We lend exercise equipment to people recovering from a stroke, and we clean, repair and re-issue it ourselves. We need a motorized hand rehabilitation orthosis for the right hand that a patient can use alone at a kitchen table.

1. Quantity: 120 a year.
2. Fit: hands 60 to 80 mm across the knuckles, and at least 15 mm of difference in hand length. One free hand must be enough to strap in.
3. Movement: all four fingers together about the knuckles, anywhere from 0 to 90° of flexion, at about 19°/s. The therapist sets both ends of the movement. Wrist and thumb stay still.
4. Push: 9.8 N (1 kg) at 70 mm from the knuckle line. Where the fingers are held it must never exceed 20 N, even if the electronics fail. With the power off, the free hand must be able to open it.
5. Abuse: a 50 N finger spasm, and 100 N of leaning on the forearm support or on the top.
6. Duty: 40-minute sessions, three a day, in a dry home.
7. Size: within 380 × 200 mm of table and 340 mm high, including everything that moves. No more than 1.0 kg without the adapter.
8. Stability: it stands unclamped on a bare table and, empty, does not tip on a 10° slope.
9. Supply: our stock 12 V, 1 A medical adapter with a 5.5 × 2.1 mm plug; draw up to 3 W. The patient can stop the movement with one press.
10. Hygiene: whatever touches skin wipes clean or comes off for washing. No sharp edges.
11. Repair: we replace the drive ourselves, with hand tools, in 30 minutes.
12. Cost: aim for €300 a unit, with all one-off costs spread over the first year's 120.

## Design

**What the hand asks for**

The working torque is 9.8 N × 70 mm = 0.69 N m. At 19°/s (0.33 rad/s) that is only 0.23 W, so power is no problem. The hard numbers are the 50 N spasm and the 20 N ceiling, which has to hold without electronics.

I lay the hand on edge, thumb up, with its back against an upright plate. The knuckle line then stands nearly vertical and the drive swings the fingers sideways. Palm down, it would also lift the moving frame: about 150 g at 50 mm is 0.07 N m, a tenth of the torque, and the motor would have to sit beside the hand.

For the drive I compare a linear actuator with a gearmotor on the knuckle axis. On a 30 mm crank, 90° takes a 42 mm stroke, and at each end the force is 0.69 / (0.030 × cos 45°) = 32.5 N. That adds two joints and still needs a knuckle pivot. The gearmotor goes straight on the axis, above the thumb. A bought 37 mm unit, 12 V and 2 W, with about 1000:1 of spur gearing, turns at about 3.2 rpm: 19°/s, or 4.7 s a stroke.

**A cage with two bearings**

The simplest finger carrier hangs from the gearmotor's shaft. But the middle of the fingers is 127 mm below the gearbox boss, so a spasm gives 50 N × 127 mm = 6.4 N m. That is about 300 MPa in the 6 mm shaft, and the couple lands on the gearbox's own bushes.

So the carrier becomes a cage: an upper arm and cross strip in 4 mm 6061-T6, two 6 mm rods, a 3 mm lower arm and a 2 mm finger plate. A steel post in the lower arm runs in a bronze bush in the base strip. Two bearings some 220 mm apart must line up, so the base strip has 5.5 mm holes for its M4 screws. They are tightened last, with the cage on both bearings.

The finger plate carries four elastic loops, 24 mm apart, woven through slots. Their ends lap behind the plate by hook and loop, so they draw snug and come out for washing.

**Limiting the push**

A current limit alone would fail the brief twice: it depends on electronics, and a 1000:1 gearbox hardly turns backward when it is dead. I put a slip clutch between hub and upper arm. Two nested disc springs press the arm between two linings: 2 × 0.3 × 215 N × 6.3 mm = 0.8 N m, both ways, powered or not. At 70 mm that is 11.6 N. At the inner edge of the loops, where the middle of a finger is 48 mm from the axis, it is 17 N along the swing. Square on the finger plate the lever is only 30 mm at the loops' middle and 20 mm at their inner edge, so there the same torque can press with 27 to 40 N.

A spasm brings 50 N × 57 mm = 2.9 N m, more than the roughly 2 N m I expect the gearbox to bear. The clutch slips first, and the cage then meets a steel post 2° beyond the end of travel. The remaining 2.1 N m at 18.7 mm puts about 110 N on that post.

A hollow-shaft potentiometer under the lower pivot reads the cage itself, so a slip loses no position. Two dials on the control box set the ends of the stroke. A red latching button cuts the motor's feed.

**The frame and where it stands**

At 120 a year and €300, moulds and castings are out: a mould of several thousand euros would add tens of euros to every unit. Most of the frame is 5052-H32 sheet, lasered, bent and tumbled; only the cuff shell is anodised. The control box and its lid are printed in nylon powder. Hub, post and bush are turned from bar, and the rods are cut and tapped.

The frame leans 10° toward the elbow. Lengthwise, this brings the motor's top over the middle of the upright's foot. Crosswise, a 100 N lean has a lever of only about 10 mm on the 3 mm sheet. The motor plate sees 100 N × 16 mm = 1.6 N m at the edge of its shelf, on a 16 × 4 mm section: 37 MPa of bending, with about 24 MPa of twist on top because the motor sits in front of the shelf.

Leaning on the cuff is harder on the rear leg. Its front foot reaches out past the cuff, and if that leg takes all 100 N, this foot carries 68 N. The 15 mm strip sees 93 MPa where it starts to widen. Under the arm rest's tab it is 32 mm wide and reaches 138 MPa, against about 190 MPa yield; left at 15 mm it would see 294 MPa there and bend. The foot gives about 5 mm.

Hand length is set by sliding the arm rest (spine, cuff, box and rear leg) on three studs in level slots, with one wing nut. Both knuckle bearings stay on the frame, so their alignment is untouched. The slots give 20 mm.

**Leads, assembly and repair**

Motor and angle sensor both sit on the frame, so no cable crosses the swinging joint. Their leads run down and up the back of the upright, each in a clip, and bow out to follow the arm rest. The plugs in the box have two, three and five ways and can't be swapped. A keyed in-line plug joins the motor's lead to a socket stuck to the gearbox.

Upright, base strip and front leg go together loosely. Then come the arm rest, feet, shelf, cuff, straps and box. The cage is built with its clutch set by gauge and put in the lower bush. The motor on its plate comes down into the hub and is held by a cross knob, a tail screw and the hub screw. The base strip is tightened after that. A motor change undoes those three, four face screws, the cable tie and the in-line plug. The base strip should then be loosened and centred again.

**Check against the brief**

- Quantity: met; nothing needs a mould or a die.
- Fit: 20 mm of length adjustment, met. The 60 to 80 mm range and one-handed strapping are to be tested on people. The outer loops' centres are 72 mm apart, more than the whole width of the smallest hand, so their pitch must first be worked out again with the turned plate.
- Movement: 0 to 90° at 19°/s, met by the drive. Setting the two ends with the dials is to be tested once the firmware is written. Straps hold the wrist to the arm rest and the thumb to the upright; whether both stay still is to be tested too.
- Push: at 215 N of spring force, the linings' friction must stay above about 0.25 to give the 0.69 N m needed, and below about 0.35 to keep the 20 N ceiling along the swing. The 0.3 in my sum is assumed, so neither is shown yet. Square on the finger plate the push can reach 40 N, so I count the ceiling as missed. The plate must be turned to face along the swing, its loops starting at a lever of at least 0.8 N m / 20 N = 40 mm, plus a margin for the clutch's scatter. The cage's size and the spasm then have to be worked out again. Friction and wear of the linings are to be tested. The free hand opens the cage with about 12 N at 70 mm, met.
- Spasm: leaving out the hand's push back on the upright, which relieves it, the upright takes about 21 N at its top, 4.5 N m at the foot, or 65 MPa. Its strength is enough, but the top moves about 10 mm, and about 2 mm at the rated push. Those 10 mm tilt the cage 2.6° in the lower bush, whose play allows little more than 1°, so the upright must be stiffened, for instance with a bent edge. The cage with its M4 studs and the lower pivot are to be tested.
- Leaning: the stresses above are within yield; to be tested on the whole frame.
- Duty: two hours a day is 730 hours a year. The life of the brushed motor and gearbox is to be tested.
- Size: without the cord, 336 × 176 mm with the arm rest fully out and the cage swinging, 307 mm high, met.
- Mass: about 860 g by estimate; to be weighed.
- Stability: it should tip at about 23° empty; to be tested. The weak spot is sideways. With a short foot on the rear leg the forearm would lie only 14 mm inside the line of the front feet, and with an arm in the cuff some 8 N at cuff height would lift the back feet. With the foot out past the cuff it lies 47 mm inside, and that takes some 17 N. A strapped arm could still pull the frame over, so its sideways pull must be tested before release. If it passes 17 N, the feet must go wider; 24 mm of the allowed width is left.
- Supply: the driver's limit of 0.19 A plus 0.02 A for the logic, at 12 V, is 2.5 W, met. One press of the button stops the drive, met.
- Hygiene: the closed-cell foam wipes clean, and the straps come off, two of them with a tool. Met. Edges are tumbled; that none stays sharp is to be checked on the first finished unit.
- Repair: hand tools only. Wires soldered to the motor would call for an iron, so spare motors are wired beforehand, each with its own socket for the in-line plug. The 30 minutes are to be timed.
- Cost: not costed; parts, labour and a 120th of the one-off costs must be added up against the €300 before release. Sheet metal, printed housings and a bought gearmotor serve it.

The model that follows doesn't yet have the turned finger plate with its new loop pitch, nor the stiffened upright. Both hold up its release: no patient should use it without them.

design.py (build123d, millimetres) builds the pieces and their assembly, and ends with product, the parts list, where each made piece names the folder of its shop programs. Its other words: bodies: what moves as one, the first standing still; joins: how the copies of a body hold; joints: a tree, each at 0 in the pose drawn; holds_by: the pair that keeps a setting, or hand, or load; stops: copies that meet at the end of a range; couples: gears, screws, belts and cables; cables: drawn only; order: each copy with the way it comes from, and how far; show: about six seconds of the product at work; in_place: wound, tied or threaded where it sits; carries: the load of its use; yearly: how many are made in a year; spec: the ratings, loads, sizes and flows of such a product; drives: what moves each axis; tools: tool points with their payload; unit: two parts of one bought reducer or screw. Part 1 of 2:

FILE: design.py
"""Tabletop hand orthosis: a gearmotor swings four strapped fingers about the knuckle line.

Frame sizes count from the gearbox's face on the knuckle axis: x to the elbow, y to the back of the hand, z up the axis.
Cage sizes count from the same point: x out along the arm, y the way the fingers close. Legs count from the table.
"""

import math

from build123d import *


# Stance and travel
LEAN, DATUM_HEIGHT = 10, 256
FLEXION, STROKE = 15, 90
REACH_OUT, REACH_IN = 15, 5  # the arm rest slides from and toward the knuckle axis

# Stock and holes
SHEET, BEND_R, THIN, THICK, CORNER = 3, 3, 2, 4, 3  # thicknesses
WEBBING, FOAM = 1.5, 8
M3_CLEAR, M4_CLEAR, M4_FLOAT, M3_SINK = 3.4, 4.5, 5.5, 6.8
PITCH = {3: 0.5, 4: 0.7, 8: 0.75}
DOWEL, DOWEL_SEAT, DOWEL_SLIP, GUIDE_SLOT = 4, 3.98, 4.03, 4.3
WASHER_T, M4_WASHER_T, NUT_H, LEAD_IN = 0.5, 0.8, 3.2, 0.4

# Gearmotor, JGB37 face: six M3 on a 31 mm circle, 12 mm boss 7 mm off centre, 6 mm D-shaft
GEARBOX_D, GEARBOX_H, CAN_D, CAN_H, SLEEVE_T = 37, 26, 33, 23, 0.5
ECCENTRIC, MOTOR_TURN, FACE_CIRCLE = 7, 45, 31
BOSS_D, BOSS_H, SHAFT_D, SHAFT_END, SHAFT_FLAT = 12, 6, 6, 21, 2.5
MODULE, PINION_TEETH, WHEEL_TEETH, COMPOUND_GEARS = 0.4, 10, 32, 5
WHEEL_T, PINION_T, GEAR_STEP, FIRST_WHEEL_Z, GEAR_PIN = 2.5, 3.5, 3.2, 20.6, 2
TAB_R, TAB_GAP = 10, 3
TIE_Z, TIE_W, TIE_T, TIE_HEAD, TIE_HEAD_ANGLE = 0.5, 3.5, 1, 5, -110
LINK_Z, LINK_W, LINK_T, LINK_PIN, LINK_SOCKET, LINK_GRIP = 12, 8, 6, 3.2, 14, 6  # in-line plug and socket, from where they meet

# Motor plate
PLATE_LEFT, PLATE_RIGHT, PLATE_FRONT, PLATE_BACK, TAIL_FRONT = -24, 25, -14, 30, 14
MOTOR_SCREW_ANGLES, LEAD_NOTCH = (75, 135, 255, 315), 5

# Upright and shelf
UPRIGHT_X, UPRIGHT_W, UPRIGHT_Y, UPRIGHT_TOP = 53, 46, 14, -4.5
SHELF_W, SHELF_H, SHELF_SCREW_Z, SHELF_SCREW_PITCH = 12, 10, -9, 13
KNOB_X, KNOB_D, KNOB_STUD = 35, 18, 10
TAIL_SCREW_X, GUIDE_X = 59.5, 71.5
CLIP_X, CLIP_Z, CLIP_REACH = 48, -40, 9
LOW_CLIP_Z, PAD_Z, PAD_W, PAD_L = -190, -137, 40, 70
GUIDE_STUDS, CLAMP_STUD = [(65, -126), (65, -149)], (39, -136)

# Base strip, lower pivot and legs
BASE_Z, BASE_W, BASE_Y, BASE_TIP, BASE_RIGHT, BASE_LEVEL = -226, 18, 2, -115, 35, 30
BASE_BACK, BASE_SHOULDER, BASE_KINK = 20, 4, -28
POST_D, POST_PRESS, COLLAR_D, COLLAR_H, RUNNING_PLAY = 6, 0.04, 11, 2.5, 0.08
BUSH_D, BUSH_L, BUSH_FLANGE_D, BUSH_FLANGE_H, BUSH_PRESS, BUSH_EDGE = 8, 3, 11, 1, 0.04, 0.3
STOP_R, STOP_D, STOP_L, STOP_EAR_W, OVERRUN = 20, 6, 7, 8, 2
SENSOR_D, SENSOR_H, SENSOR_HOLES, SENSOR_EAR_W, SENSOR_EAR_T = 15, 5, 22, 7, 2
SENSOR_ROTOR, SENSOR_BORE, SENSOR_FLAT, SENSOR_PLAY = 7, 4, 1.5, 0.04  # 4 mm D-bore
LEG_W, FOOT_L, FOOT_D, FOOT_H = 15, 14, 10, 3
FRONT_LEG_X, FRONT_SCREW_GAP, FRONT_STUB, FRONT_SLOPE = 24.5, 27.5, 13, 45
OUTER_LEG_X = -79
BRANCH_ANGLE, BRANCH_L, BRANCH_ROOT = 45, 65, 24
REAR_LEG_X, REAR_LEVEL, REAR_SLOPE, REAR_SEAT = 174.5, 13, 20, (-47, 56)  # the front foot stands out past the cuff
REAR_SCREW_Y, REAR_TAB_W, REAR_TAB_L = (32, 43), 32, 26

# Spine, cuff and straps
SPINE_LEFT, SPINE_RIGHT, SPINE_TOP, SPINE_BOTTOM = 16, 204, -117, -160
SHELL_T, SHELL_LEFT, SHELL_RIGHT, SHELL_TOP, SHELL_WRAP, SHELL_LIP = 1.5, 112, 210, -108, 82, 5
SHELL_STUDS = [(184, -125), (196, -148)]
CUFF_R, CUFF_LEFT, CUFF_TOP_Z, CUFF_LOW_Z, CUFF_TOP_PITCH, CUFF_LOW_PITCH = 39, 108, -126, -129, 4, 17
CUFF_TOP_L, CUFF_TOP_WRAP, CUFF_TOP_LIP, CUFF_LOW_L, CUFF_LOW_WRAP, CUFF_LOW_LIP = 115, 145, 14, 128, 125, 10
ARM_STRAP_W, ARM_STRAP_AT, ARM_STRAP_SLANT, ARM_STRAP_HOLES = 50, (143, -131), 12, 26
STRAP_LAP = 0.2
WRIST_W, WRIST_R, WRIST_TOP_AT, WRIST_LOW_AT, WRIST_SLANT = 20, 27, (92, -117.5), (94, -151.5), 8
WRIST_SLOT, WRIST_TOP_EYE, WRIST_LOW_EYE, WRIST_LAP = 4, 9, 3, 75  # slot's width, its edge from the strap's arch, end of the lap in degrees
THUMB_W, THUMB_AT, THUMB_SLANT, THUMB_R, THUMB_Y, THUMB_SCREW = 25, (31, -75), 39, 11, -11, 32

# Cage
HUB_D, HUB_H, HUB_BORE_DEPTH, HUB_SCREW_Z = 18, 16, 13, -18
ARM_Z, ARM_BACK, ARM_FRONT, ARM_END = -27, -16, 10, 50
STRIP_W, STRIP_TIP, STRIP_SCREWS = 15, 64, [(39.5, -6), (39.5, 5)]
ROD_D, ROD_X, FRONT_ROD_Y, REAR_ROD_Y, FRONT_ROD_L, REAR_ROD_L, ROD_THREAD = 6, 46, 58, -10, 185, 160, 12
FRONT_STUD_L, REAR_STUD_L, SPACER_L, ROD_CHAMFER = 20, 40, 15, 0.2
LOWER_ARM_Z, LOWER_ARM_W, LOWER_ARM_TIP = -222, 16, 70
LEAF_TOP, LEAF_BOTTOM, LEAF_FRONT, LEAF_SHOULDER, WING_Y, WING_R, WING_TIP, WING_TOP = -78, -188, 64, -118, -19, 16, 11, -98
FRONT_PLATE_SCREWS, REAR_PLATE_SCREWS = (-90, -178), (-128, -178)
FINGERS, FINGER_Z, FINGER_PITCH, LOOP_Y, LOOP_W = 4, -97, 24, 30, 20
STRAP_SLOT, STRAP_WEB, LOOP_DEPTH = 3, 3, 14  # the loops unstretched

# Slip clutch: two nested disc springs press the upper arm between two linings. 2 x 0.3 x 215 N x 6.3 mm = 0.8 N m, set by the nut with a gauge
PILOT_D, PILOT_H, PILOT_PLAY = 9, 2.5, 0.04
STEM_D, STEM_END, STEM_FLATS, STEM_THREAD = 8, 8.5, 6.5, 4
CLUTCH_D, CLUTCH_BORE, CLUTCH_RECESS, CLUTCH_WEB, LINING_T = 16, 8.2, 16.6, 1.5, 1
KEY_T, KEY_PLAY, CLUTCH_NUT_H = 1, 0.15, 2
DISC_T, DISC_CONE = 0.4, 0.32  # DIN 2093 C 16, whose free cone is 0.5 high

# Control box
BOX_X, BOX_W, BOX_TOP, BOX_D, BOX_R = 98.5, 45, -85, 31, 2
BOX_H, BOX_WALL, LID_T, LID_LIP, LID_SCREW_INSET = 80, 2.5, 2, 1.2, 4.5
BUTTON_Y, BUTTON_TRAVEL, PANEL_HOLE = 17, 2.5, 12.2  # 12 mm panel hole
BUTTON_NUT_AF, GLAND_AF, CHEEK_T = 14, 15, 3
BOX_SEAT, SEAT_X, SEAT_W, SEAT_BAR_Z, SEAT_BAR, SEAT_CHANNEL, BOX_SCREW_GAP = 2, 93.5, 33, -137.5, 11, 26, 18
GROMMET_Y, GROMMET_HOLE, GROMMET_BORE, GROMMET_LIP = 23.5, 10, 6.5, 1.2
BOARD_W, BOARD_L, BOARD_T, BOARD_R, BOARD_HOLES, BOARD_RISE, BOARD_SHIFT = 38, 58, 1.6, 1.5, (30, 50), 7.5, 2
NOTCH_W, NOTCH_L = 14, 13  # the board lifts out past the button
SOCKETS = {"J1": (0, -20.5, 0, 2), "J2": (2.5, 3.5, 0, 3), "J3": (3, -8.5, 90, 5)}  # place, turn and ways
POTS = {"open angle": (-11.5, 10), "closed angle": (-11.5, -10)}
POT_PINS, POT_LUGS, POT_H, DIAL_D, DIAL_H, DIAL_SWEEP, DIAL_TICKS = 7, 8.8, 6.8, 6, 30, 270, 7  # PTV09A; a tick each 15 degrees of flexion
SOCKET_PITCH, PLUG_TOP, WIRE_D, LEAD_D, CORD_D = 2.5, 9.8, 1.3, 3, 5  # JST XH
CORD_END, CORD_END_TURN, INLET_D = (135, -112), -115, 11


def sin(degrees):
    return math.sin(math.radians(degrees))


def cos(degrees):
    return math.cos(math.radians(degrees))


def polar(radius, degrees, about=(0, 0)):
    return about[0] + radius * cos(degrees), about[1] + radius * sin(degrees)


def facing(point, way):
    return Plane(point, z_dir=way).location


LOW = (Align.CENTER, Align.CENTER, Align.MIN)
HIGH = (Align.CENTER, Align.CENTER, Align.MAX)
UP, DOWN, FRONT, BACK, LEFT, RIGHT = (0, 0, 1), (0, 0, -1), (0, -1, 0), (0, 1, 0), (-1, 0, 0), (1, 0, 0)

FRAME = Pos(0, 0, DATUM_HEIGHT) * Rot(0, LEAN, 0)
CAGE = FRAME * Rot(0, 0, 180 + FLEXION)
MOTOR = FRAME * Rot(0, 0, MOTOR_TURN)
TABLE = Plane(FRAME.inverse())

SPINE_Y = UPRIGHT_Y + SHEET
SPINE_BACK = SPINE_Y + SHEET
UPRIGHT_LEFT, UPRIGHT_RIGHT = UPRIGHT_X - UPRIGHT_W / 2, UPRIGHT_X + UPRIGHT_W / 2
SHELF_Y = SPINE_Y + SHELF_W / 2
SHELF_SCREWS = [UPRIGHT_X + k * SHELF_SCREW_PITCH for k in (-1, 0, 1)]
SLIDE_STUDS = [*GUIDE_STUDS, CLAMP_STUD]
CLIPS = [(CLIP_X, z) for z in (CLIP_Z, LOW_CLIP_Z)]
FRONT_SCREWS = [(FRONT_LEG_X - k * FRONT_SCREW_GAP, BASE_Y) for k in (0, 1)]
FRONT_LEVEL = BASE_LEVEL - 2 * SHEET
BASE_FRONT = BASE_Y - BASE_W / 2
OUTER_KINK = (FRAME * Pos(BASE_KINK, 0, BASE_Z - SHEET - BEND_R)).position
OUTER_LEVEL = OUTER_KINK.Z + BEND_R + SHEET
SENSOR_SCREWS = [(side * SENSOR_HOLES / 2, 0) for side in (-1, 1)]

MOTOR_CENTRE = polar(ECCENTRIC, MOTOR_TURN)
MOTOR_TOP = GEARBOX_H + CAN_H
MOTOR_SCREWS = [polar(FACE_CIRCLE / 2, angle, MOTOR_CENTRE) for angle in MOTOR_SCREW_ANGLES]
FACE_HOLES = [polar(FACE_CIRCLE / 2, 30 + 60 * k, (ECCENTRIC, 0)) for k in range(6)]
STAGE_RATIO, GEAR_CENTRES = WHEEL_TEETH / PINION_TEETH, MODULE * (PINION_TEETH + WHEEL_TEETH) / 2
FIRST_PIN = (ECCENTRIC / 2, math.sqrt(GEAR_CENTRES**2 - (ECCENTRIC / 2) ** 2))
GEAR_PINS = [FIRST_PIN, polar(GEAR_CENTRES, -10, FIRST_PIN)]
GEARS = [(*GEAR_PINS[k % 2], FIRST_WHEEL_Z - k * GEAR_STEP) for k in range(COMPOUND_GEARS)]
SLEEVE_R = GEARBOX_D / 2 + 0.05 + SLEEVE_T
LEAD_AT = polar(SLEEVE_R + LEAD_D / 2, 90, MOTOR_CENTRE)

CUFF_BACK = SPINE_Y - SHELL_T
CUFF_Y = CUFF_BACK - CUFF_R
CUFF_TOP, CUFF_LOW = ((CUFF_LEFT, CUFF_TOP_Z), CUFF_TOP_PITCH), ((CUFF_LEFT, CUFF_LOW_Z), CUFF_LOW_PITCH)
SHELL_RIM = (SHELL_LEFT, SHELL_TOP), CUFF_TOP_PITCH
STRAP_STUDS = [polar(side * ARM_STRAP_HOLES / 2, -ARM_STRAP_SLANT, ARM_STRAP_AT) for side in (-1, 1)]
STUDS = STRAP_STUDS + SHELL_STUDS
THUMB_SCREW_AT = polar(THUMB_SCREW, THUMB_SLANT, THUMB_AT)

ROD_FOOT = LOWER_ARM_Z + SHEET
RODS = [(ROD_X, FRONT_ROD_Y), (ROD_X, REAR_ROD_Y)]
HUB_Z, STEM_FLAT_Z = ARM_Z + LINING_T, -PILOT_H - LEAD_IN / 2
LININGS = [ARM_Z, ARM_Z - CLUTCH_WEB - LINING_T]
KEY_Z = LININGS[1] - KEY_T
DISCS = [KEY_Z - DISC_CONE - k * DISC_T for k in (1, 2)]
LOWER_ARM_HEADING = math.degrees(math.atan2(REAR_ROD_Y, ROD_X))
STOP_ANGLE = 180 + LOWER_ARM_HEADING - OVERRUN - math.degrees(math.asin((LOWER_ARM_W + STOP_D) / 2 / STOP_R))
STOP_EAR_HEADING = STOP_ANGLE - 180 - STROKE - OVERRUN - math.degrees(math.asin((STOP_EAR_W + STOP_D) / 2 / STOP_R))
STOP_POST = polar(STOP_R, STOP_ANGLE)
JOURNAL_END = BASE_Z - SHEET - LOWER_ARM_Z
LEAF_X = ROD_X + ROD_D / 2
PLATE_SCREWS = [(FRONT_ROD_Y, z) for z in FRONT_PLATE_SCREWS] + [(REAR_ROD_Y, z) for z in REAR_PLATE_SCREWS]
LOOPS = [FINGER_Z - k * FINGER_PITCH for k in range(FINGERS)]
TURN_R = (STRAP_WEB + WEBBING) / 2 + 0.1
LOOP_R = FINGER_PITCH / 2 - TURN_R
LOOP_X = LEAF_X - LOOP_DEPTH + LOOP_R - WEBBING / 2

BOX_Z = BOX_TOP - BOX_H / 2
BOX = FRAME * Plane((BOX_X, SPINE_BACK + BOX_SEAT, BOX_Z), x_dir=LEFT, z_dir=BACK).location
BOARD = BOX * Pos(0, BOARD_SHIFT, BOARD_RISE)
BUTTON = BOX * Pos(0, BOX_H / 2, BUTTON_Y) * Rot(-90, 0, 0)
GLAND = BOX * Pos(0, -BOX_H / 2, BUTTON_Y) * Rot(90, 0, 0)
LID_SCREWS = [(i * (BOX_W / 2 - LID_SCREW_INSET), k * (BOX_H / 2 - LID_SCREW_INSET)) for i in (-1, 1) for k in (-1, 1)]
BOARD_SCREWS = [(i * BOARD_HOLES[0] / 2, k * BOARD_HOLES[1] / 2) for i in (-1, 1) for k in (-1, 1)]
BOX_SCREWS = [(SEAT_X + side * BOX_SCREW_GAP / 2, SEAT_BAR_Z) for side in (-1, 1)]
BOX_HOLES = [(BOX_X - x, z - BOX_Z) for x, z in BOX_SCREWS]
SOCKET_PLACES = {ref: Pos(x, y, BOARD_T) * Rot(0, 0, turn) for ref, (x, y, turn, _) in SOCKETS.items()}
POT_PLACES = [BOARD * Pos(*p, BOARD_T) for p in POTS.values()]
GROMMET_AT = (BOX_W / 2 - BOX_WALL / 2, BOARD_SHIFT + SOCKETS["J3"][1], GROMMET_Y)
INLET = Pos(*CORD_END, INLET_D / 2) * Rot(0, 0, CORD_END_TURN) * Rot(0, 90, 0)


def on_table(along, height):
    """The frame's (x, z) of a point that lies so far along the table and so high above it."""
    point = TABLE.from_local_coords((along, 0, height))
    return point.X, point.Z


def at_height(x, height):
    """The frame's (x, z) at which the line x is so high above the table."""
    return x, (height - DATUM_HEIGHT + x * sin(LEAN)) / cos(LEAN)


def fold(edge, width, t, *steps):
    """Carries a sheet on from the plane edge (z: its run, x: the bend line) by flats (length) and bends (angle toward +y, inside radius)."""
    for step in steps:
        with BuildSketch(edge) as section:
            Rectangle(width, t)
        if isinstance(step, tuple):
            angle, radius = step
            side = math.copysign(1, angle)
            centre, spin = edge.origin + edge.y_dir * side * (radius + t / 2), Axis((0, 0, 0), edge.x_dir * -side)
            revolve(section.sketch, Axis(centre, spin.direction), abs(angle))
            edge = Plane(centre + (edge.origin - centre).rotate(spin, abs(angle)), x_dir=edge.x_dir, z_dir=edge.z_dir.rotate(spin, abs(angle)))
        else:
            extrude(section.sketch, step, dir=edge.z_dir)
            edge = edge.offset(step)
    return edge


def round_end(piece, end, width, radius):
    """Rounds the two corners of the flange that ends in the plane end."""
    corners = [end.origin + end.x_dir * side * width / 2 for side in (-1, 1)]
    fillet([piece.edges().sort_by_distance(corner)[0] for corner in corners], radius)


def lower_edge(a, b, t):
    """The end face from a to b (x, z) under an upright sheet that lies from y = 0 to t, and its width."""
    a, b = Vector(a[0], t / 2, a[1]), Vector(b[0], t / 2, b[1])
    along = (b - a).normalized()
    return Plane((a + b) / 2, x_dir=along, z_dir=Vector(along.Z, 0, -along.X)), (b - a).length


def ribbon(plane, t, *nodes):
    """The section of a strap t thick, led like a belt from (u, v) round each (u, v, r) to (u, v); r is to its middle, + turns left."""
    nodes = [(Vector(node[:2]), node[2] if len(node) > 2 else 0) for node in nodes]
    headings = [math.degrees(math.atan2((b - a).Y, (b - a).X) - math.asin((rb - ra) / (b - a).length)) for (a, ra), (b, rb) in zip(nodes, nodes[1:])]

    def point(k, heading, side):
        return nodes[k][0] + Vector(sin(heading), -cos(heading)) * (nodes[k][1] + side * t / 2)

    with BuildSketch(plane) as section:
        with BuildLine():
            for side in (-1, 1):
                for k, heading in enumerate(headings):
                    Line(point(k, heading, side), point(k + 1, heading, side))
                for k, (a, b) in enumerate(zip(headings, headings[1:]), 1):
                    turn = (b - a) % 360 - 360 * (nodes[k][1] < 0)
                    ThreePointArc(point(k, a, side), point(k, a + turn / 2, side), point(k, b, side))
            for k in (0, -1):
                Line(point(k, headings[k], -1), point(k, headings[k], 1))
        make_face()
    return section.sketch


def half_section(*points):
    """A turned piece's half section from (radius, z) points."""
    with BuildSketch(Plane.XZ) as section:
        Polygon(*points, align=None)
    return section.sketch


def drill_point(d):
    return d / 2 * math.tan(math.radians(31))


def blind_thread(place, d, depth):
    """A tapped hole that goes in along the place's -z, drilled three pitches deeper."""
    core, deep = d - PITCH[d], depth + 3 * PITCH[d]
    section = half_section((0, 0), (d / 2, 0), (d / 2, -depth), (core / 2, -depth), (core / 2, -deep), (0, -deep - drill_point(core)))
    revolve(place * section, Axis(place), mode=Mode.SUBTRACT)


def holes(points, d, plane=Plane.XY):
    """Through holes, square to the plane."""
    with Locations(plane), Locations(*points):
        Hole(d / 2)


def pin_row(ways):
    return [(k - (ways - 1) / 2) * SOCKET_PITCH for k in range(ways)]


def leg_run(level, slope):
    """Bends and flats that lead a leg from its seat down to its foot."""
    drop = level - SHEET - FOOT_H - (2 * BEND_R + SHEET) * (1 - cos(slope))
    return (-slope, BEND_R), drop / sin(slope), (slope, BEND_R), FOOT_L


def foot_reach(level, slope):
    """From the end of a leg's seat to the middle of its foot."""
    return (2 * BEND_R + SHEET) * sin(slope) + leg_run(level, slope)[1] * cos(slope) + FOOT_L / 2


def leg_edge(point, heading):
    return Plane((*point, -SHEET / 2), x_dir=(*polar(1, heading + 90), 0), z_dir=(*polar(1, heading), 0))


# Frame


def make_upright():
    a, b = (at_height(x, BASE_LEVEL - SHEET + BEND_R) for x in (UPRIGHT_LEFT, UPRIGHT_RIGHT))
    with BuildPart() as upright:
        with BuildSketch(Plane.XZ) as web:
            Polygon(a, b, (UPRIGHT_RIGHT, UPRIGHT_TOP), (UPRIGHT_LEFT, UPRIGHT_TOP), align=None)
            fillet(web.vertices().group_by(Axis.Y)[-1], 1.5)
        extrude(amount=-SHEET)
        edge, width = lower_edge(a, b, SHEET)
        end = fold(edge, width, SHEET, (90, BEND_R), UPRIGHT_Y - BEND_R - BASE_Y + BASE_W / 2)  # foot flange
        round_end(upright, end, width, CORNER)
        holes([(x, SHELF_SCREW_Z) for x in SHELF_SCREWS] + CLIPS, M3_CLEAR, Plane.XZ)
        holes([THUMB_SCREW_AT], 3, Plane.XZ)
        holes(SLIDE_STUDS, 4, Plane.XZ)
        holes([(x, y - UPRIGHT_Y) for x, y in FRONT_SCREWS], M4_CLEAR, TABLE.offset(BASE_LEVEL))
    return upright.part


def make_shelf_bar():
    with BuildPart() as bar:
        Box(UPRIGHT_W, SHELF_W, SHELF_H, align=HIGH)
        holes([(KNOB_X - UPRIGHT_X, 0)], 4)
        holes([(TAIL_SCREW_X - UPRIGHT_X, 0)], M4_CLEAR)
        holes([(GUIDE_X - UPRIGHT_X, 0)], DOWEL_SEAT)
        holes([(x - UPRIGHT_X, SHELF_SCREW_Z + THICK) for x in SHELF_SCREWS], 3, Plane.XZ)
    return bar.part


def make_base_strip():
    """Square to the knuckle axis at the pivot and level at both ends. Its two screw holes are wide, so the bush is lined up with the shaft before they are tightened."""
    kink = (DATUM_HEIGHT + BASE_Z * cos(LEAN) - BASE_LEVEL) / sin(LEAN)
    setback = BEND_R * sin(LEAN / 2) / cos(LEAN / 2)
    level = BASE_RIGHT - (kink * cos(LEAN) + BASE_Z * sin(LEAN)) - setback
    inner, outer = (Plane(Pos(0, 0, -BASE_Z) * TABLE.offset(height).location) for height in (BASE_LEVEL, OUTER_LEVEL))
    right, back, leg_left = kink - setback, BASE_FRONT + BASE_W, OUTER_LEG_X - LEG_W / 2
    with BuildPart() as base:
        with BuildSketch():
            Polygon((BASE_KINK, BASE_FRONT), (right, BASE_FRONT), (right, back), (BASE_SHOULDER + BASE_BACK - back, back), (BASE_SHOULDER, BASE_BACK), (BASE_KINK, BASE_BACK), align=None)
        extrude(amount=-SHEET)
        round_end(base, fold(leg_edge((right, BASE_Y), 0), BASE_W, SHEET, (LEAN, BEND_R), level), BASE_W, CORNER)
        fold(leg_edge((BASE_KINK, (BASE_FRONT + BASE_BACK) / 2), 180), BASE_BACK - BASE_FRONT, SHEET, (-LEAN, BEND_R))
        with BuildSketch(outer) as end:
            tip = [(BASE_TIP, BASE_BACK), (BASE_TIP, BASE_BACK - BASE_W), (leg_left, BASE_BACK - BASE_W)]
            Polygon((OUTER_KINK.X, BASE_FRONT), (OUTER_KINK.X, BASE_BACK), *tip, (leg_left, BASE_FRONT), align=None)
            fillet([end.vertices().sort_by_distance((*p, 0))[0] for p in tip], CORNER)
            with Locations((OUTER_LEG_X, BASE_FRONT)):
                Rectangle(LEG_W, SHEET, align=(Align.CENTER, Align.MAX))
        extrude(amount=-SHEET)
        edge = Plane(outer.location * leg_edge((OUTER_LEG_X, BASE_FRONT - SHEET), -90).location)
        round_end(base, fold(edge, LEG_W, SHEET, *leg_run(OUTER_LEVEL, FRONT_SLOPE)), LEG_W, THIN)
        holes([(0, 0)], BUSH_D)
        holes(SENSOR_SCREWS, 3)
        with Locations(facing((*STOP_POST, -SHEET), DOWN)):
            CounterSinkHole(M3_CLEAR / 2, M3_SINK / 2, counter_sink_angle=90)
        holes(FRONT_SCREWS, M4_FLOAT, inner)
    return base.part


def make_front_leg():
    knee, branch = (-FRONT_SCREW_GAP, 0), 90 + BRANCH_ANGLE
    with BuildPart() as leg:
        with BuildSketch():
            with Locations((-FRONT_SCREW_GAP / 2, 0)):
                SlotCenterToCenter(FRONT_SCREW_GAP, LEG_W)
            Rectangle(LEG_W, FRONT_STUB, align=(Align.CENTER, Align.MAX))
            with Locations(Pos(knee) * Rot(0, 0, branch)):
                slim, wide, waist = LEG_W / 2, BRANCH_ROOT / 2, BRANCH_L - LEG_W
                Polygon((0, slim), (0, -slim), (wide, -wide), (waist, -slim), (BRANCH_L, -slim), (BRANCH_L, slim), (waist, slim), (wide, wide), align=None)
        extrude(amount=-SHEET)
        for edge in (leg_edge((0, -FRONT_STUB), -90), leg_edge(polar(BRANCH_L, branch, knee), branch)):
            round_end(leg, fold(edge, LEG_W, SHEET, *leg_run(FRONT_LEVEL, FRONT_SLOPE)), LEG_W, THIN)
        holes([(0, 0), knee], M4_CLEAR)
    return leg.part


def make_rear_leg():
    with BuildPart() as leg:
        with BuildSketch() as seat:
            front, back = REAR_SEAT
            side = [(LEG_W, front), (LEG_W, front + CORNER), (REAR_TAB_W, SPINE_BACK), (REAR_TAB_W, REAR_SCREW_Y[1]), (LEG_W, back - CORNER), (LEG_W, back)]
            Polygon(*[(w / 2, y) for w, y in side], *[(-w / 2, y) for w, y in side[::-1]], align=None)
            fillet([v for v in seat.vertices() if abs(v.X) > LEG_W], 2 * CORNER)
        extrude(amount=-SHEET)
        for y, heading in zip(REAR_SEAT, (-90, 90)):
            round_end(leg, fold(leg_edge((0, y), heading), LEG_W, SHEET, *leg_run(REAR_LEVEL, REAR_SLOPE)), LEG_W, THIN)
        holes([(0, y) for y in REAR_SCREW_Y], M4_CLEAR)
    return leg.part


def make_spine():
    a, b = (on_table(REAR_LEG_X + side * REAR_TAB_W / 2, REAR_LEVEL + SHEET + BEND_R) for side in (-1, 1))
    knee = polar((SPINE_BOTTOM - a[1]) / cos(LEAN), 90 + LEAN, a)
    with BuildPart() as spine:
        with BuildSketch(Plane.XZ) as web:
            Polygon(a, b, (SPINE_RIGHT, SPINE_TOP), (SPINE_LEFT, SPINE_TOP), (SPINE_LEFT, SPINE_BOTTOM), knee, align=None)
            fillet(web.vertices().sort_by(Axis.Y)[2:], 2 * CORNER)
            with Locations(*[polar((REACH_IN - REACH_OUT) / 2, LEAN, stud) for stud in SLIDE_STUDS]):  # level with the table
                SlotOverall(REACH_IN + REACH_OUT + 4, GUIDE_SLOT, rotation=LEAN, mode=Mode.SUBTRACT)
            for arch, heading, reach in ((WRIST_TOP_AT, -90, WRIST_TOP_EYE), (WRIST_LOW_AT, 90 - WRIST_SLANT, WRIST_LOW_EYE)):
                with Locations(polar(reach + WRIST_SLOT / 2, heading, arch)):
                    RectangleRounded(WRIST_SLOT, WRIST_W + 1, 0.5, rotation=heading, mode=Mode.SUBTRACT)
        extrude(amount=-SHEET)
        edge, width = lower_edge(a, b, SHEET)
        round_end(spine, fold(edge, width, SHEET, (-90, BEND_R), REAR_TAB_L), width, CORNER)
        holes(STUDS, M3_CLEAR, Plane.XZ)
        holes(BOX_SCREWS, 3, Plane.XZ)
        holes([(REAR_LEG_X, y - SPINE_Y) for y in REAR_SCREW_Y], M4_CLEAR, TABLE.offset(REAR_LEVEL))
    return spine.part


# Cuff and straps


def on_line(line, x):
    """The point at x on a line (point, pitch) that falls toward the elbow."""
    point, pitch = line
    return polar((x - point[0]) / cos(pitch), -pitch, point)


def under_strap(line, side):
    """How high a line (point, pitch) lies in the forearm strap's plane, at its wrist (-1) or elbow (1) edge."""
    point, pitch = line
    along, high, _ = (Vector(point) - Vector(ARM_STRAP_AT)).rotate(Axis.Z, ARM_STRAP_SLANT)
    return high + (side * ARM_STRAP_W / 2 - along) * sin(ARM_STRAP_SLANT - pitch) / cos(ARM_STRAP_SLANT - pitch)


def make_cuff_shell():
    a, b = on_line(CUFF_LOW, SHELL_LEFT), on_line(CUFF_LOW, SHELL_RIGHT)
    with BuildPart() as shell:
        with BuildSketch(Plane.XZ) as back:
            Polygon(a, b, on_line(SHELL_RIM, SHELL_RIGHT), SHELL_RIM[0], align=None)
            fillet(back.vertices().sort_by(Axis.Y)[2:], CORNER)
        extrude(amount=-SHELL_T)
        edge, width = lower_edge(a, b, SHELL_T)
        round_end(shell, fold(edge, width, SHELL_T, (SHELL_WRAP, CUFF_R), SHELL_LIP), width, SHELL_LIP - 1)  # trough
        holes(STUDS, 3, Plane.XZ)
    return shell.part


def make_cuff_liner():
    a, d = CUFF_LOW[0], CUFF_TOP[0]
    b, c = polar(CUFF_LOW_L, -CUFF_LOW_PITCH, a), polar(CUFF_TOP_L, -CUFF_TOP_PITCH, d)
    with BuildPart() as liner:
        with BuildSketch(Plane.XZ):
            Polygon(a, b, c, d, align=None)
        extrude(amount=-FOAM)
        for ends, wrap, lip in (((a, b), CUFF_LOW_WRAP, CUFF_LOW_LIP), ((c, d), CUFF_TOP_WRAP, CUFF_TOP_LIP)):
            edge, width = lower_edge(*ends, FOAM)
            round_end(liner, fold(edge, width, FOAM, (wrap, CUFF_R - FOAM), lip), width, lip - 1)
    return liner.part


def make_hand_pad():
    """The back of the hand bears on it, in line with the liner, so the wrist stays off the spine"""
    with BuildPart() as pad:
        with BuildSketch():
            RectangleRounded(PAD_W, PAD_L, 2 * CORNER)
        extrude(amount=FOAM)
    return pad.part


def strap_holes(y, points):
    with Locations(Plane.XZ.offset(-y)), Locations(*points):
        Cylinder(M3_CLEAR / 2, WEBBING, mode=Mode.SUBTRACT)


def make_forearm_strap():
    """Passes behind the spine and round the cuff, and closes on itself in front with hook and loop."""
    half, lip_r = WEBBING / 2, 12
    top, low = (CUFF_Y, under_strap(CUFF_TOP, 1)), (CUFF_Y, under_strap(CUFF_LOW, 1))
    inner = CUFF_R + SHELL_T + 0.4 + half
    outer = inner + WEBBING + STRAP_LAP
    lip = polar(CUFF_R + 0.2 - lip_r, CUFF_TOP_WRAP, top)
    lip = polar((lip[0] - (CUFF_Y - outer + half + lip_r)) / sin(CUFF_TOP_WRAP), CUFF_TOP_WRAP + 90, lip)
    with BuildPart() as strap:
        section = ribbon(
            Plane.YZ, WEBBING,
            (CUFF_Y - inner, low[1] + 14),
            (*low, inner),
            (SPINE_Y, under_strap(((0, SPINE_BOTTOM), 0), -1), SHEET + half),
            (SPINE_Y, under_strap(SHELL_RIM, 1) - SHELL_T, SHEET + half),
            (*top, CUFF_R + 0.2 + half),
            (*lip, lip_r + half),
            (*low, outer),
            polar(4, 290, polar(outer, 200, low)),
        )
        extrude(section, ARM_STRAP_W / 2, both=True)
        strap_holes(SPINE_BACK + half, [(side * ARM_STRAP_HOLES / 2, 0) for side in (-1, 1)])
    return strap.part


def wrist_eye(side, radius, rim, slot):
    """A wrist strap's end, lapped on its arch by hook and loop: round the spine's top (1) or bottom (-1) rim, back through its slot and into the arch."""
    arch, lap, bar = (-WEBBING / 2 - radius, 0), radius + WEBBING + STRAP_LAP, (SHEET + WEBBING) / 2
    start = polar(2 * WEBBING, side * (WRIST_LAP + 90), polar(lap, side * WRIST_LAP, arch))
    return start, (*arch, -side * lap), (SHEET / 2, side * rim, -side * bar), (SHEET / 2, -side * slot, -side * bar), (*arch, side * radius)


def make_upper_wrist_strap():
    with BuildPart() as strap:
        section = ribbon(Plane.YZ, WEBBING, *wrist_eye(1, WRIST_R, SPINE_TOP - WRIST_TOP_AT[1], WRIST_TOP_EYE), (-WEBBING / 2 - 2 * WRIST_R, -24.5))
        extrude(section, WRIST_W / 2, both=True)
    return strap.part


def make_lower_wrist_strap():
    radius, flare = WRIST_R + WEBBING / 2, 20
    front, rim = -WEBBING / 2 - 2 * radius, (WRIST_LOW_AT[1] - SPINE_BOTTOM + WRIST_W / 2 * sin(WRIST_SLANT)) / cos(WRIST_SLANT)
    with BuildPart() as strap:
        section = ribbon(Plane.YZ, WEBBING, *wrist_eye(-1, radius, rim, WRIST_LOW_EYE), (front - flare, 31.5, flare), (front - 12, 54.5))
        extrude(section, WRIST_W / 2, both=True)
    return strap.part


def make_thumb_strap():
    first = -WEBBING / 2
    lap = first - WEBBING - STRAP_LAP
    with BuildPart() as strap:
        section = ribbon(
            Plane.XY, WEBBING,
            (54, first),
            (26, first - 6, 6),
            (THUMB_R, THUMB_Y - UPRIGHT_Y, THUMB_R + WEBBING / 2),
            (49, lap - 12, -12),
            (60, lap - 25, -25),
            (75, lap - 3),
        )
        extrude(section, THUMB_W / 2, both=True)
        strap_holes(first, [(THUMB_SCREW, 0)])
    return strap.part


# Drive head


def make_motor_plate():
    with BuildPart() as plate:
        with BuildSketch() as outline:
            Polygon((PLATE_LEFT, PLATE_FRONT), (PLATE_RIGHT, PLATE_FRONT), (PLATE_RIGHT, TAIL_FRONT), (UPRIGHT_RIGHT, TAIL_FRONT), (UPRIGHT_RIGHT, PLATE_BACK), (PLATE_LEFT, PLATE_BACK), align=None)
            corner = outline.vertices().sort_by_distance((PLATE_LEFT, PLATE_FRONT, 0))[0]
            fillet([v for v in outline.vertices() if v != corner], CORNER + 1)
            fillet(outline.vertices().sort_by_distance((PLATE_LEFT, PLATE_FRONT, 0))[0], 9)
            with Locations((LEAD_AT[0], PLATE_BACK)):
                SlotCenterToCenter(2 * (PLATE_BACK - LEAD_AT[1]), LEAD_NOTCH, rotation=90, mode=Mode.SUBTRACT)
        extrude(amount=-THICK)
        holes([(0, 0)], BOSS_D + 0.3)
        holes(MOTOR_SCREWS, M3_CLEAR)
        holes([(KNOB_X, SHELF_Y)], M4_CLEAR)
        holes([(TAIL_SCREW_X, SHELF_Y)], 4)
        holes([(GUIDE_X, SHELF_Y)], DOWEL_SLIP)
    return plate.part


# Cage


def make_hub():
    r, pilot, stem, floor = HUB_D / 2, (PILOT_D - PILOT_PLAY) / 2, STEM_D / 2, HUB_H - HUB_BORE_DEPTH
    with BuildPart() as hub:
        revolve(half_section(
            (0, -STEM_END), (stem, -STEM_END), (stem, -PILOT_H), (pilot, LEAD_IN - PILOT_H), (pilot, 0),
            (r, 0), (r, HUB_H), (SHAFT_D / 2, HUB_H), (SHAFT_D / 2, floor), (0, floor - drill_point(SHAFT_D)),
        ))
        rims = hub.edges().filter_by(GeomType.CIRCLE)
        chamfer([e for e in rims if e.radius > r - 1 or not -STEM_END + 1 < e.arc_center.Z < HUB_H - 1], LEAD_IN)
        with Locations((0, 0, STEM_FLAT_Z)), PolarLocations(STEM_FLATS / 2, 2):
            Box(stem, STEM_D, STEM_END, align=(Align.MIN, Align.CENTER, Align.MAX), mode=Mode.SUBTRACT)
        with Locations(facing((r, 0, HUB_SCREW_Z - HUB_Z), RIGHT)):
            Hole(2, r)
    return hub.part


def make_key_washer():
    """Turns with the hub's flats, so that a slip never works on the springs and their nut."""
    with BuildPart() as washer:
        Cylinder(CLUTCH_D / 2, KEY_T, align=LOW)
        with BuildSketch():
            Circle(CLUTCH_BORE / 2)
            Rectangle(STEM_FLATS + KEY_PLAY, CLUTCH_D, mode=Mode.INTERSECT)
        extrude(amount=KEY_T, mode=Mode.SUBTRACT)
    return washer.part


def make_upper_arm():
    r = (ARM_FRONT - ARM_BACK) / 2
    with BuildPart() as arm:
        with BuildSketch() as outline:
            with Locations((0, ARM_BACK + r)):
                Rectangle(ARM_END, 2 * r, align=(Align.MIN, Align.CENTER))
                Circle(r)
            fillet(outline.vertices().group_by(Axis.X)[-1], 1.5)
        extrude(amount=-THICK)
        with Locations(facing((0, 0, -THICK), DOWN)):
            CounterBoreHole(PILOT_D / 2, CLUTCH_RECESS / 2, THICK - CLUTCH_WEB)
        holes(STRIP_SCREWS, 3)
        holes(RODS[1:], 4)
    return arm.part


def make_cross_strip():
    with BuildPart() as strip:
        with BuildSketch() as outline:
            with Locations((ARM_END, ARM_BACK)):
                Rectangle(STRIP_W, STRIP_TIP - ARM_BACK, align=(Align.MAX, Align.MIN))
            corners = outline.vertices().sort_by_distance((ARM_END - STRIP_W, STRIP_TIP, 0))
            fillet(corners[1:], 1.5)
            fillet(outline.vertices().sort_by_distance((ARM_END - STRIP_W, STRIP_TIP, 0))[0], 11)
        extrude(amount=THICK)
        holes(STRIP_SCREWS, M3_CLEAR)
        holes(RODS[:1], 4)
    return strip.part


def rod(length, screw_heights):
    with BuildPart() as piece:
        Cylinder(ROD_D / 2, length, align=LOW)
        chamfer(piece.edges().filter_by(GeomType.CIRCLE), ROD_CHAMFER)
        blind_thread(facing((0, 0, 0), DOWN), 4, ROD_THREAD)
        blind_thread(facing((0, 0, length), UP), 4, ROD_THREAD)
        holes([(0, z - ROD_FOOT) for z in screw_heights], 3, Plane.YZ)
    return piece.part


def make_front_rod():
    return rod(FRONT_ROD_L, FRONT_PLATE_SCREWS)


def make_rear_rod():
    return rod(REAR_ROD_L, REAR_PLATE_SCREWS)


def make_lower_arm():
    span, tip = math.hypot(ROD_X, REAR_ROD_Y), LOWER_ARM_TIP - LOWER_ARM_W / 2
    with BuildPart() as arm:
        with BuildSketch() as outline:
            with Locations((ROD_X / 2, REAR_ROD_Y / 2)):
                SlotCenterToCenter(span, LOWER_ARM_W, rotation=LOWER_ARM_HEADING)
            with Locations((ROD_X, (REAR_ROD_Y + tip) / 2)):
                SlotCenterToCenter(tip - REAR_ROD_Y, LOWER_ARM_W, rotation=90)
            fillet(outline.vertices().sort_by_distance((ROD_X - LOWER_ARM_W / 2, 0, 0))[0], 5)
            with Locations(polar(STOP_R / 2, STOP_EAR_HEADING)):  # meets the stop post at the closed end, as the arm does at the open end
                SlotCenterToCenter(STOP_R, STOP_EAR_W, rotation=STOP_EAR_HEADING)
        extrude(amount=SHEET)
        holes([(0, 0)], POST_D)
        holes(RODS, M4_CLEAR)
    return arm.part


def make_pivot_post():
    """Pressed into the lower arm; it runs in the base strip's bush, and its D-tip turns the angle sensor."""
    seat, collar, journal, tip = (POST_D + POST_PRESS) / 2, COLLAR_D / 2, (POST_D - RUNNING_PLAY) / 2, (SENSOR_BORE - SENSOR_PLAY) / 2
    end = JOURNAL_END - SENSOR_H
    with BuildPart() as post:
        revolve(half_section(
            (0, SHEET), (seat - LEAD_IN, SHEET), (seat, SHEET - LEAD_IN), (seat, 0), (collar, 0), (collar, -COLLAR_H), (journal, -COLLAR_H),
            (journal, JOURNAL_END + 2 * LEAD_IN), (journal - LEAD_IN, JOURNAL_END + LEAD_IN), (tip, JOURNAL_END + LEAD_IN), (tip, end + LEAD_IN), (tip - LEAD_IN, end), (0, end),
        ))
        with Locations((SENSOR_FLAT - SENSOR_PLAY, 0, JOURNAL_END + LEAD_IN / 2)):
            Box(tip, SENSOR_BORE, 2 * SENSOR_H, align=(Align.MIN, Align.CENTER, Align.MAX), mode=Mode.SUBTRACT)
    return post.part


def make_pivot_bush():
    bore, seat, flange, edge = POST_D / 2, (BUSH_D + BUSH_PRESS) / 2, BUSH_FLANGE_D / 2, BUSH_EDGE
    with BuildPart() as bush:
        revolve(half_section((bore + edge, -BUSH_FLANGE_H), (flange, -BUSH_FLANGE_H), (flange, 0), (seat, 0), (seat, BUSH_L - edge), (seat - edge, BUSH_L), (bore, BUSH_L), (bore, edge - BUSH_FLANGE_H)))
    return bush.part


def make_finger_plate():
    root, wing_root = WING_Y + THIN, LEAF_X - THIN
    crest = LOOP_Y - LOOP_W / 2 - 6
    with BuildPart() as plate:
        with BuildSketch(Plane.YZ.offset(LEAF_X)) as leaf:
            Polygon((root, LEAF_BOTTOM), (LEAF_FRONT, LEAF_BOTTOM), (LEAF_FRONT, LEAF_TOP), (crest, LEAF_TOP), (REAR_ROD_Y, LEAF_SHOULDER), (root, LEAF_SHOULDER), align=None)
            fillet([v for v in leaf.vertices() if v.X > root + 1], 6)
            with Locations(*[(LOOP_Y, z + side * (FINGER_PITCH - STRAP_WEB - STRAP_SLOT) / 2) for z in LOOPS for side in (-1, 1)]):
                RectangleRounded(LOOP_W + 1, STRAP_SLOT, 0.5, mode=Mode.SUBTRACT)
        extrude(amount=THIN)
        edge = Plane((LEAF_X + THIN / 2, root, (LEAF_SHOULDER + LEAF_BOTTOM) / 2), x_dir=UP, z_dir=FRONT)
        fold(edge, LEAF_SHOULDER - LEAF_BOTTOM, THIN, (90, THIN))
        with BuildSketch(Plane.XZ.offset(-WING_Y)) as wing:
            side = WING_TIP + 2 * WING_R
            Polygon((WING_TIP, LEAF_BOTTOM), (wing_root, LEAF_BOTTOM), (wing_root, LEAF_SHOULDER), (side, LEAF_SHOULDER), (side, WING_TOP - WING_R), (WING_TIP, WING_TOP - WING_R), align=None)
            fillet(wing.vertices().sort_by_distance((WING_TIP, LEAF_BOTTOM, 0))[0], 10)
            with Locations((WING_TIP + WING_R, WING_TOP - WING_R)):
                Circle(WING_R)
        extrude(amount=THIN)
        holes(PLATE_SCREWS, M3_CLEAR, Plane.YZ)
    return plate.part


def make_finger_strap():
    """Four elastic loops woven through the plate. Its ends lap behind the plate by hook and loop: they draw the loops snug, and open for washing."""
    back, turn = LEAF_X + THIN, 1.5 * WEBBING
    webs = [(back - 0.5, z - FINGER_PITCH / 2, -TURN_R) for z in LOOPS[:-1]]
    woven = [node for z, web in zip(LOOPS, webs) for node in ((LOOP_X, z, LOOP_R), web)] + [(LOOP_X, LOOPS[-1], LOOP_R)]
    under, over = (webs[0][0] + TURN_R + layer * (WEBBING + STRAP_LAP) for layer in (1, 2))
    top = (over, LOOPS[-2] - LOOP_R), (over - turn, LOOPS[0] + LOOP_R - turn, turn)
    bottom = (under - turn, LOOPS[-1] - LOOP_R + turn, turn), (under, LOOPS[1] + LOOP_R)
    with BuildPart() as strap:
        extrude(ribbon(Plane.XZ, WEBBING, *top, *woven, *bottom), LOOP_W / 2, both=True)
    return strap.part


# Control box


def box_cavity(gap=0):
    with BuildSketch() as cavity:
        Rectangle(BOX_W - 2 * (BOX_WALL + gap), BOX_H - 2 * (BOX_WALL + gap))
        with GridLocations(BOX_W, BOX_H, 2, 2):
            RectangleRounded(2 * (LID_SCREW_INSET + 3 + gap), 2 * (LID_SCREW_INSET + 3 + gap), 3 + gap, mode=Mode.SUBTRACT)
    return cavity.sketch


def make_control_box():
    bosses = [(x, y + BOARD_SHIFT) for x, y in BOARD_SCREWS]
    with BuildPart() as box:
        with BuildSketch():
            RectangleRounded(BOX_W, BOX_H, BOX_R)
        extrude(amount=BOX_D)
        chamfer(box.edges().group_by(Axis.Z)[0], 0.6)
        with BuildSketch():  # seat, with channels for the wrist straps
            with Locations((BOX_X - SEAT_X, SEAT_BAR_Z - BOX_Z)):
                RectangleRounded(SEAT_W, SPINE_TOP - SPINE_BOTTOM - 2 * BOX_R, 1)
            with Locations((BOX_X - (WRIST_TOP_AT[0] + WRIST_LOW_AT[0]) / 2, SEAT_BAR_Z - BOX_Z)):
                Rectangle(SEAT_CHANNEL, BOX_H, mode=Mode.SUBTRACT)
                Rectangle(SEAT_CHANNEL, SEAT_BAR)
        extrude(amount=-BOX_SEAT)
        extrude(Pos(0, 0, BOX_WALL) * box_cavity(), BOX_D, mode=Mode.SUBTRACT)
        with BuildSketch(Plane.XY.offset(BOX_WALL)):  # cheeks hold the nuts, while button and gland are tightened from outside
            for side, flats in ((1, BUTTON_NUT_AF), (-1, GLAND_AF)):
                with Locations((0, side * (BOX_H / 2 - BOX_WALL - CHEEK_T / 2))):
                    Rectangle(BOX_W - 2 * BOX_WALL, CHEEK_T)
                    Rectangle(flats + 0.4, CHEEK_T, mode=Mode.SUBTRACT)
        extrude(amount=BUTTON_Y + CHEEK_T)
        with Locations(*bosses):
            Cylinder(2.8, BOARD_RISE, align=LOW)
        with Locations(Plane.XY.offset(BOARD_RISE)), Locations(*bosses):
            Hole(0.85, 5.4)
        with Locations(Plane.XY.offset(BOX_D)), Locations(*LID_SCREWS):
            Hole(1.15, 9)
        holes(BOX_HOLES, M3_CLEAR)
        holes([(0, BUTTON_Y)], PANEL_HOLE, Plane.XZ)
        with Locations(facing(GROMMET_AT, RIGHT)):
            Cylinder(GROMMET_HOLE / 2, BOX_WALL, mode=Mode.SUBTRACT)
    return box.part


def make_box_lid():
    dials = [(x, y + BOARD_SHIFT) for x, y in POTS.values()]
    with BuildPart() as lid:
        with BuildSketch():
            RectangleRounded(BOX_W, BOX_H, BOX_R)
        extrude(amount=LID_T)
        chamfer(lid.edges().group_by(Axis.Z)[-1], 0.6)
        extrude(box_cavity(0.3), -LID_LIP)
        extrude(box_cavity(1.8), -LID_LIP, mode=Mode.SUBTRACT)
        holes(LID_SCREWS, M3_CLEAR)
        holes(dials, DIAL_D + 1)
        with BuildSketch(Plane.XY.offset(LID_T)), Locations(*dials):
            with PolarLocations(DIAL_D + 0.5, DIAL_TICKS, 90 - DIAL_SWEEP / 2, DIAL_SWEEP, endpoint=True):
                Rectangle(3, 0.8)
        extrude(amount=-0.5, mode=Mode.SUBTRACT)
    return lid.part


def make_control_board():
    with BuildPart() as board:
        with BuildSketch() as outline:
            Rectangle(BOARD_W, BOARD_L)
            with Locations((0, BOARD_L / 2)):
                Rectangle(NOTCH_W, 2 * NOTCH_L, mode=Mode.SUBTRACT)
            fillet(outline.vertices(), BOARD_R)
        extrude(amount=BOARD_T)
        holes(BOARD_SCREWS, 2.7)
        holes([polar(along, turn, (x, y)) for x, y, turn, ways in SOCKETS.values() for along in pin_row(ways)], 1)
        holes([(x + POT_PINS, y + along) for x, y in POTS.values() for along in pin_row(3)], 1)
        holes([(x, y + side * POT_LUGS / 2) for x, y in POTS.values() for side in (-1, 1)], 2.2)
    return board.part




def make_gearbox_case():
    r = GEARBOX_D / 2
    with BuildPart() as case:
        with Locations((ECCENTRIC, 0)):
            Cylinder(r, GEARBOX_H, align=LOW)
        with Locations((ECCENTRIC, 0, 4)):
            Cylinder(r - 1, GEARBOX_H - 6, align=LOW, mode=Mode.SUBTRACT)
        with Locations(*[(*polar(r - 2.5, angle, (ECCENTRIC, 0)), 4) for angle in (0, 240)]):
            Cylinder(2, GEARBOX_H - 6, align=LOW)
        for pin, lowest in zip(GEAR_PINS, (GEARS[-1], GEARS[-2])):
            with Locations(pin):
                Cylinder(GEAR_PIN / 2, GEARBOX_H, align=LOW)
                Cylinder(GEAR_PIN - 0.2, lowest[2] - PINION_T - 0.1, align=LOW)
        with Locations((*GEAR_PINS[1], GEARS[1][2] + WHEEL_T + 0.2)):
            Cylinder(GEAR_PIN - 0.5, 4, align=LOW)
        Cylinder(BOSS_D / 2, BOSS_H, align=HIGH)
        chamfer(case.edges().group_by(Axis.Z)[0], LEAD_IN)
        Cylinder(SHAFT_D / 2 + 0.02, 2 * BOSS_H + 1, mode=Mode.SUBTRACT)
        with Locations((ECCENTRIC, 0, GEARBOX_H)):
            Hole(3, 2)
        with Locations(*FACE_HOLES):
            Cylinder(1.5, 4, align=LOW, mode=Mode.SUBTRACT)
    return case.part


def make_motor_can():
    r = CAN_D / 2
    with BuildPart() as can:
        revolve(half_section((1.03, 0), (r, 0), (r, CAN_H), (4.5, CAN_H), (4, CAN_H + 2.5), (1.03, CAN_H + 2.5), (1.03, CAN_H - 2), (r - 1, CAN_H - 2), (r - 1, 1.5), (1.03, 1.5)))
        with BuildSketch(Plane.XY.offset(3)):  # magnets
            Circle(r - 0.5)
            Circle(11.5, mode=Mode.SUBTRACT)
            Rectangle(CAN_D, 9, mode=Mode.SUBTRACT)
        extrude(amount=13)
        with Locations((0, 0, CAN_H - 5)), PolarLocations(3.1, 2):  # brushes
            Box(4, 2.5, 3, align=(Align.MIN, Align.CENTER, Align.MIN))
        with Locations(*[(TAB_R, side * TAB_GAP / 2, CAN_H) for side in (-1, 1)]):
            Box(2.8, 0.5, 3, align=LOW)
    return can.part


def make_motor_rotor():
    with BuildPart() as rotor:
        with BuildSketch(Plane.XY.offset(3.5)):  # armature
            Circle(11)
            with PolarLocations(9, 3):
                SlotOverall(10, 2.5, mode=Mode.SUBTRACT)
        extrude(amount=12)
        with Locations((0, 0, 1.6)):
            Cylinder(3, CAN_H - 3.7, align=LOW)
        with Locations((0, 0, FIRST_WHEEL_Z - GEARBOX_H - 0.3)):
            Cylinder(1, MOTOR_TOP - FIRST_WHEEL_Z + 3.8, align=LOW)
            Cylinder(MODULE * PINION_TEETH / 2 - 0.05, PINION_T, align=LOW)
    return rotor.part


def make_compound_gear():
    with BuildPart() as gear:
        Cylinder(MODULE * WHEEL_TEETH / 2 - 0.05, WHEEL_T, align=LOW)
        Cylinder(MODULE * PINION_TEETH / 2 - 0.05, PINION_T, align=HIGH)
        Hole(GEAR_PIN / 2 + 0.03)
    return gear.part

def make_output_shaft():
    wheel = GEARS[-1][2] - GEAR_STEP
    with BuildPart() as shaft:
        with Locations((0, 0, -SHAFT_END)):
            Cylinder(SHAFT_D / 2 - 0.01, SHAFT_END + wheel, align=LOW)
        chamfer(shaft.edges().group_by(Axis.Z)[0], LEAD_IN)
        with Locations((0, 0, wheel - 0.5)):
            Cylinder(MODULE * WHEEL_TEETH / 2 - 0.05, WHEEL_T + 0.5, align=LOW)
        with Locations((0, 0, -BOSS_H - 0.1)):  # retaining ring
            Cylinder(4.5, 0.7, align=HIGH)
        with Locations((SHAFT_FLAT, 0, -SHAFT_END)):
            Box(1, SHAFT_D, 12, align=(Align.MIN, Align.CENTER, Align.MIN), mode=Mode.SUBTRACT)
    return shaft.part


def make_motor_sleeve():
    wide, slim = SLEEVE_R - SLEEVE_T, CAN_D / 2 + 0.05
    inside = [(wide, 0.5), (wide, GEARBOX_H), (slim, GEARBOX_H + 9), (slim, MOTOR_TOP), (slim - 1, MOTOR_TOP)]
    outside = [(r + SLEEVE_T, z + SLEEVE_T * (z > 1)) for r, z in inside]
    with BuildPart() as sleeve:
        revolve(half_section(*inside, *outside[::-1]))
    return sleeve.part


def make_motor_tie():
    """A cable tie round the gearbox, which also holds the motor's lead at the back."""
    gap = SLEEVE_R + LEAD_D / 2
    leave = math.degrees(math.asin((SLEEVE_R - LEAD_D / 2) / gap))
    with BuildPart() as tie:
        with BuildSketch():
            for grow, mode in ((TIE_T, Mode.ADD), (0, Mode.SUBTRACT)):
                big, small = ([polar(r + grow, angle, centre) for angle in (leave, middle, 180 - leave)] for r, middle, centre in ((SLEEVE_R, -90, (0, 0)), (LEAD_D / 2, 90, (0, gap))))
                with BuildLine():
                    ThreePointArc(*big)
                    ThreePointArc(*small)
                    Line(big[0], small[0])
                    Line(big[-1], small[-1])
                make_face(mode=mode)
        extrude(amount=TIE_W)
        with PolarLocations(SLEEVE_R + TIE_T / 2, 1, TIE_HEAD_ANGLE):
            Box(TIE_W, TIE_HEAD + 1, TIE_HEAD, align=(Align.MIN, Align.CENTER, Align.MIN))
    return tie.part


def make_motor_socket():
    """Ends the motor's own wires. Its foam pad sticks to the sleeve, so each spare motor brings one."""
    with BuildPart() as socket:
        with Locations((0, SLEEVE_R - 1, 0)):
            Box(LINK_W, LINK_T + 1, LINK_SOCKET, align=(Align.CENTER, Align.MIN, Align.MIN))
        Cylinder(SLEEVE_R, LINK_SOCKET, align=LOW, mode=Mode.SUBTRACT)
        with Locations((0, SLEEVE_R + LINK_PIN, 0)):
            Box(LINK_W - 2, 3.6, 6, align=LOW, mode=Mode.SUBTRACT)
        with Locations((0, SLEEVE_R + LINK_T - 0.5, 0)):  # keyway
            Box(1.6, 1, 6, align=LOW, mode=Mode.SUBTRACT)
    return socket.part


def make_lead_plug():
    with BuildPart() as plug:
        with Locations((0, SLEEVE_R + LINK_PIN, 0)):
            Box(LINK_W - 0.4, LINK_T - 0.6, LINK_GRIP, align=HIGH)
            Box(LINK_W - 2.1, 3.5, 5, align=LOW)
        with Locations((0, SLEEVE_R + LINK_T - 0.65, 0)):  # key
            Box(1.4, 0.9, 5, align=LOW)
    return plug.part


def make_terminal_boot():
    with BuildPart() as boot:
        Box(10, 10, 5, align=LOW)
        fillet(boot.edges().filter_by(Axis.Z) + boot.edges().group_by(Axis.Z)[-1], 2.4)
        with Locations((0, 0, 0), (3, 0, 0)):
            Box(6, TAB_GAP + 2.5, 3.8, align=LOW, mode=Mode.SUBTRACT)
    return boot.part


# Other bought parts


def hexagon(z, across_flats, height, mode=Mode.ADD):
    with BuildSketch(Plane.XY.offset(z)) as section:
        RegularPolygon(across_flats / 2, 6, major_radius=False)
    extrude(section.sketch, height, mode=mode)


def shank(d, length, top=0):
    return (d / 2, top), (d / 2, 0.12 * d - length), (0.38 * d, -length), (0, -length)


def button_screw(d, length):
    r, k, key = 0.95 * d, 0.55 * d, {3: 2, 4: 2.5}[d]
    with BuildPart() as screw:
        with BuildSketch(Plane.XZ):
            with BuildLine():
                Polyline((r, 0.15 * k), (r, 0), *shank(d, length), (0, k), (0.4 * d, k))
                RadiusArc((0.4 * d, k), (r, 0.15 * k), d)
            make_face()
        revolve()
        hexagon(k, key, -0.6 * k, Mode.SUBTRACT)
    return screw.part


def cap_screw(length):
    d, r = 4, 3.5
    with BuildPart() as screw:
        revolve(half_section((r, 0), *shank(d, length), (0, d), (r - 0.1 * d, d), (r, 0.9 * d)))
        hexagon(d, 3, -0.55 * d, Mode.SUBTRACT)
    return screw.part


def countersunk_screw(length):
    with BuildPart() as screw:
        revolve(half_section((3.36, 0), *shank(3, length, -1.86), (0, 0)))
        hexagon(0, 2, -1.3, Mode.SUBTRACT)
    return screw.part


def set_screw(length):
    with BuildPart() as screw:
        revolve(half_section(*shank(4, length), (0, 0)))
        hexagon(0, 2, -2, Mode.SUBTRACT)
    return screw.part


def threaded_rod(length):
    with BuildPart() as stud:
        revolve(half_section(*shank(4, length), (0, 0)))
    return stud.part


def tapping_screw(d, length):
    r, k = 0.95 * d, 0.83 * d
    with BuildPart() as screw:
        revolve(half_section((r, 0), (d / 2, 0), (d / 2, 0.8 * d - length), (0.1 * d, -length), (0, -length), (0, k), (0.65 * r, k), (r, 0.55 * k)))
        with Locations((0, 0, k)), PolarLocations(0, 2, angular_range=180):
            Box(r, 0.2 * d, k, mode=Mode.SUBTRACT)
    return screw.part


def nut(d, across_flats, height, collar=0):
    with BuildPart() as piece:
        hexagon(0, across_flats, height)
        r, edge = across_flats / 2, 0.06 * across_flats
        revolve(half_section((0, 0), (r, 0), (1.16 * r, edge), (1.16 * r, height - edge), (r, height), (0, height)), mode=Mode.INTERSECT)
        if collar:
            with Locations((0, 0, height)):
                Cone(0.94 * r, 0.8 * r, collar, align=LOW)
        Hole(d / 2)
    return piece.part


def ring(bore, outside, height):
    with BuildPart() as piece:
        Cylinder(outside / 2, height, align=LOW)
        Hole(bore / 2)
    return piece.part


def pin(d, length):
    with BuildPart() as piece:
        Cylinder(d / 2, length, align=LOW)
        chamfer(piece.edges().filter_by(GeomType.CIRCLE), 0.1 * d)
    return piece.part


def make_foot():
    with BuildPart() as foot:
        Cone(0.42 * FOOT_D, FOOT_D / 2, FOOT_H, align=HIGH)
    return foot.part


def make_knob():
    with BuildPart() as knob:
        with BuildSketch(Plane.XY.offset(1.5)):
            with PolarLocations(0, 2, angular_range=180):
                SlotOverall(KNOB_D, 4)
            Circle(3.6)
        extrude(amount=4)
        fillet(knob.edges().group_by(Axis.Z)[-1], 0.8)
        revolve(half_section((4.5, 0), *shank(4, KNOB_STUD), (0, 2), (3.4, 2), (4.5, 1.2)))
    return knob.part
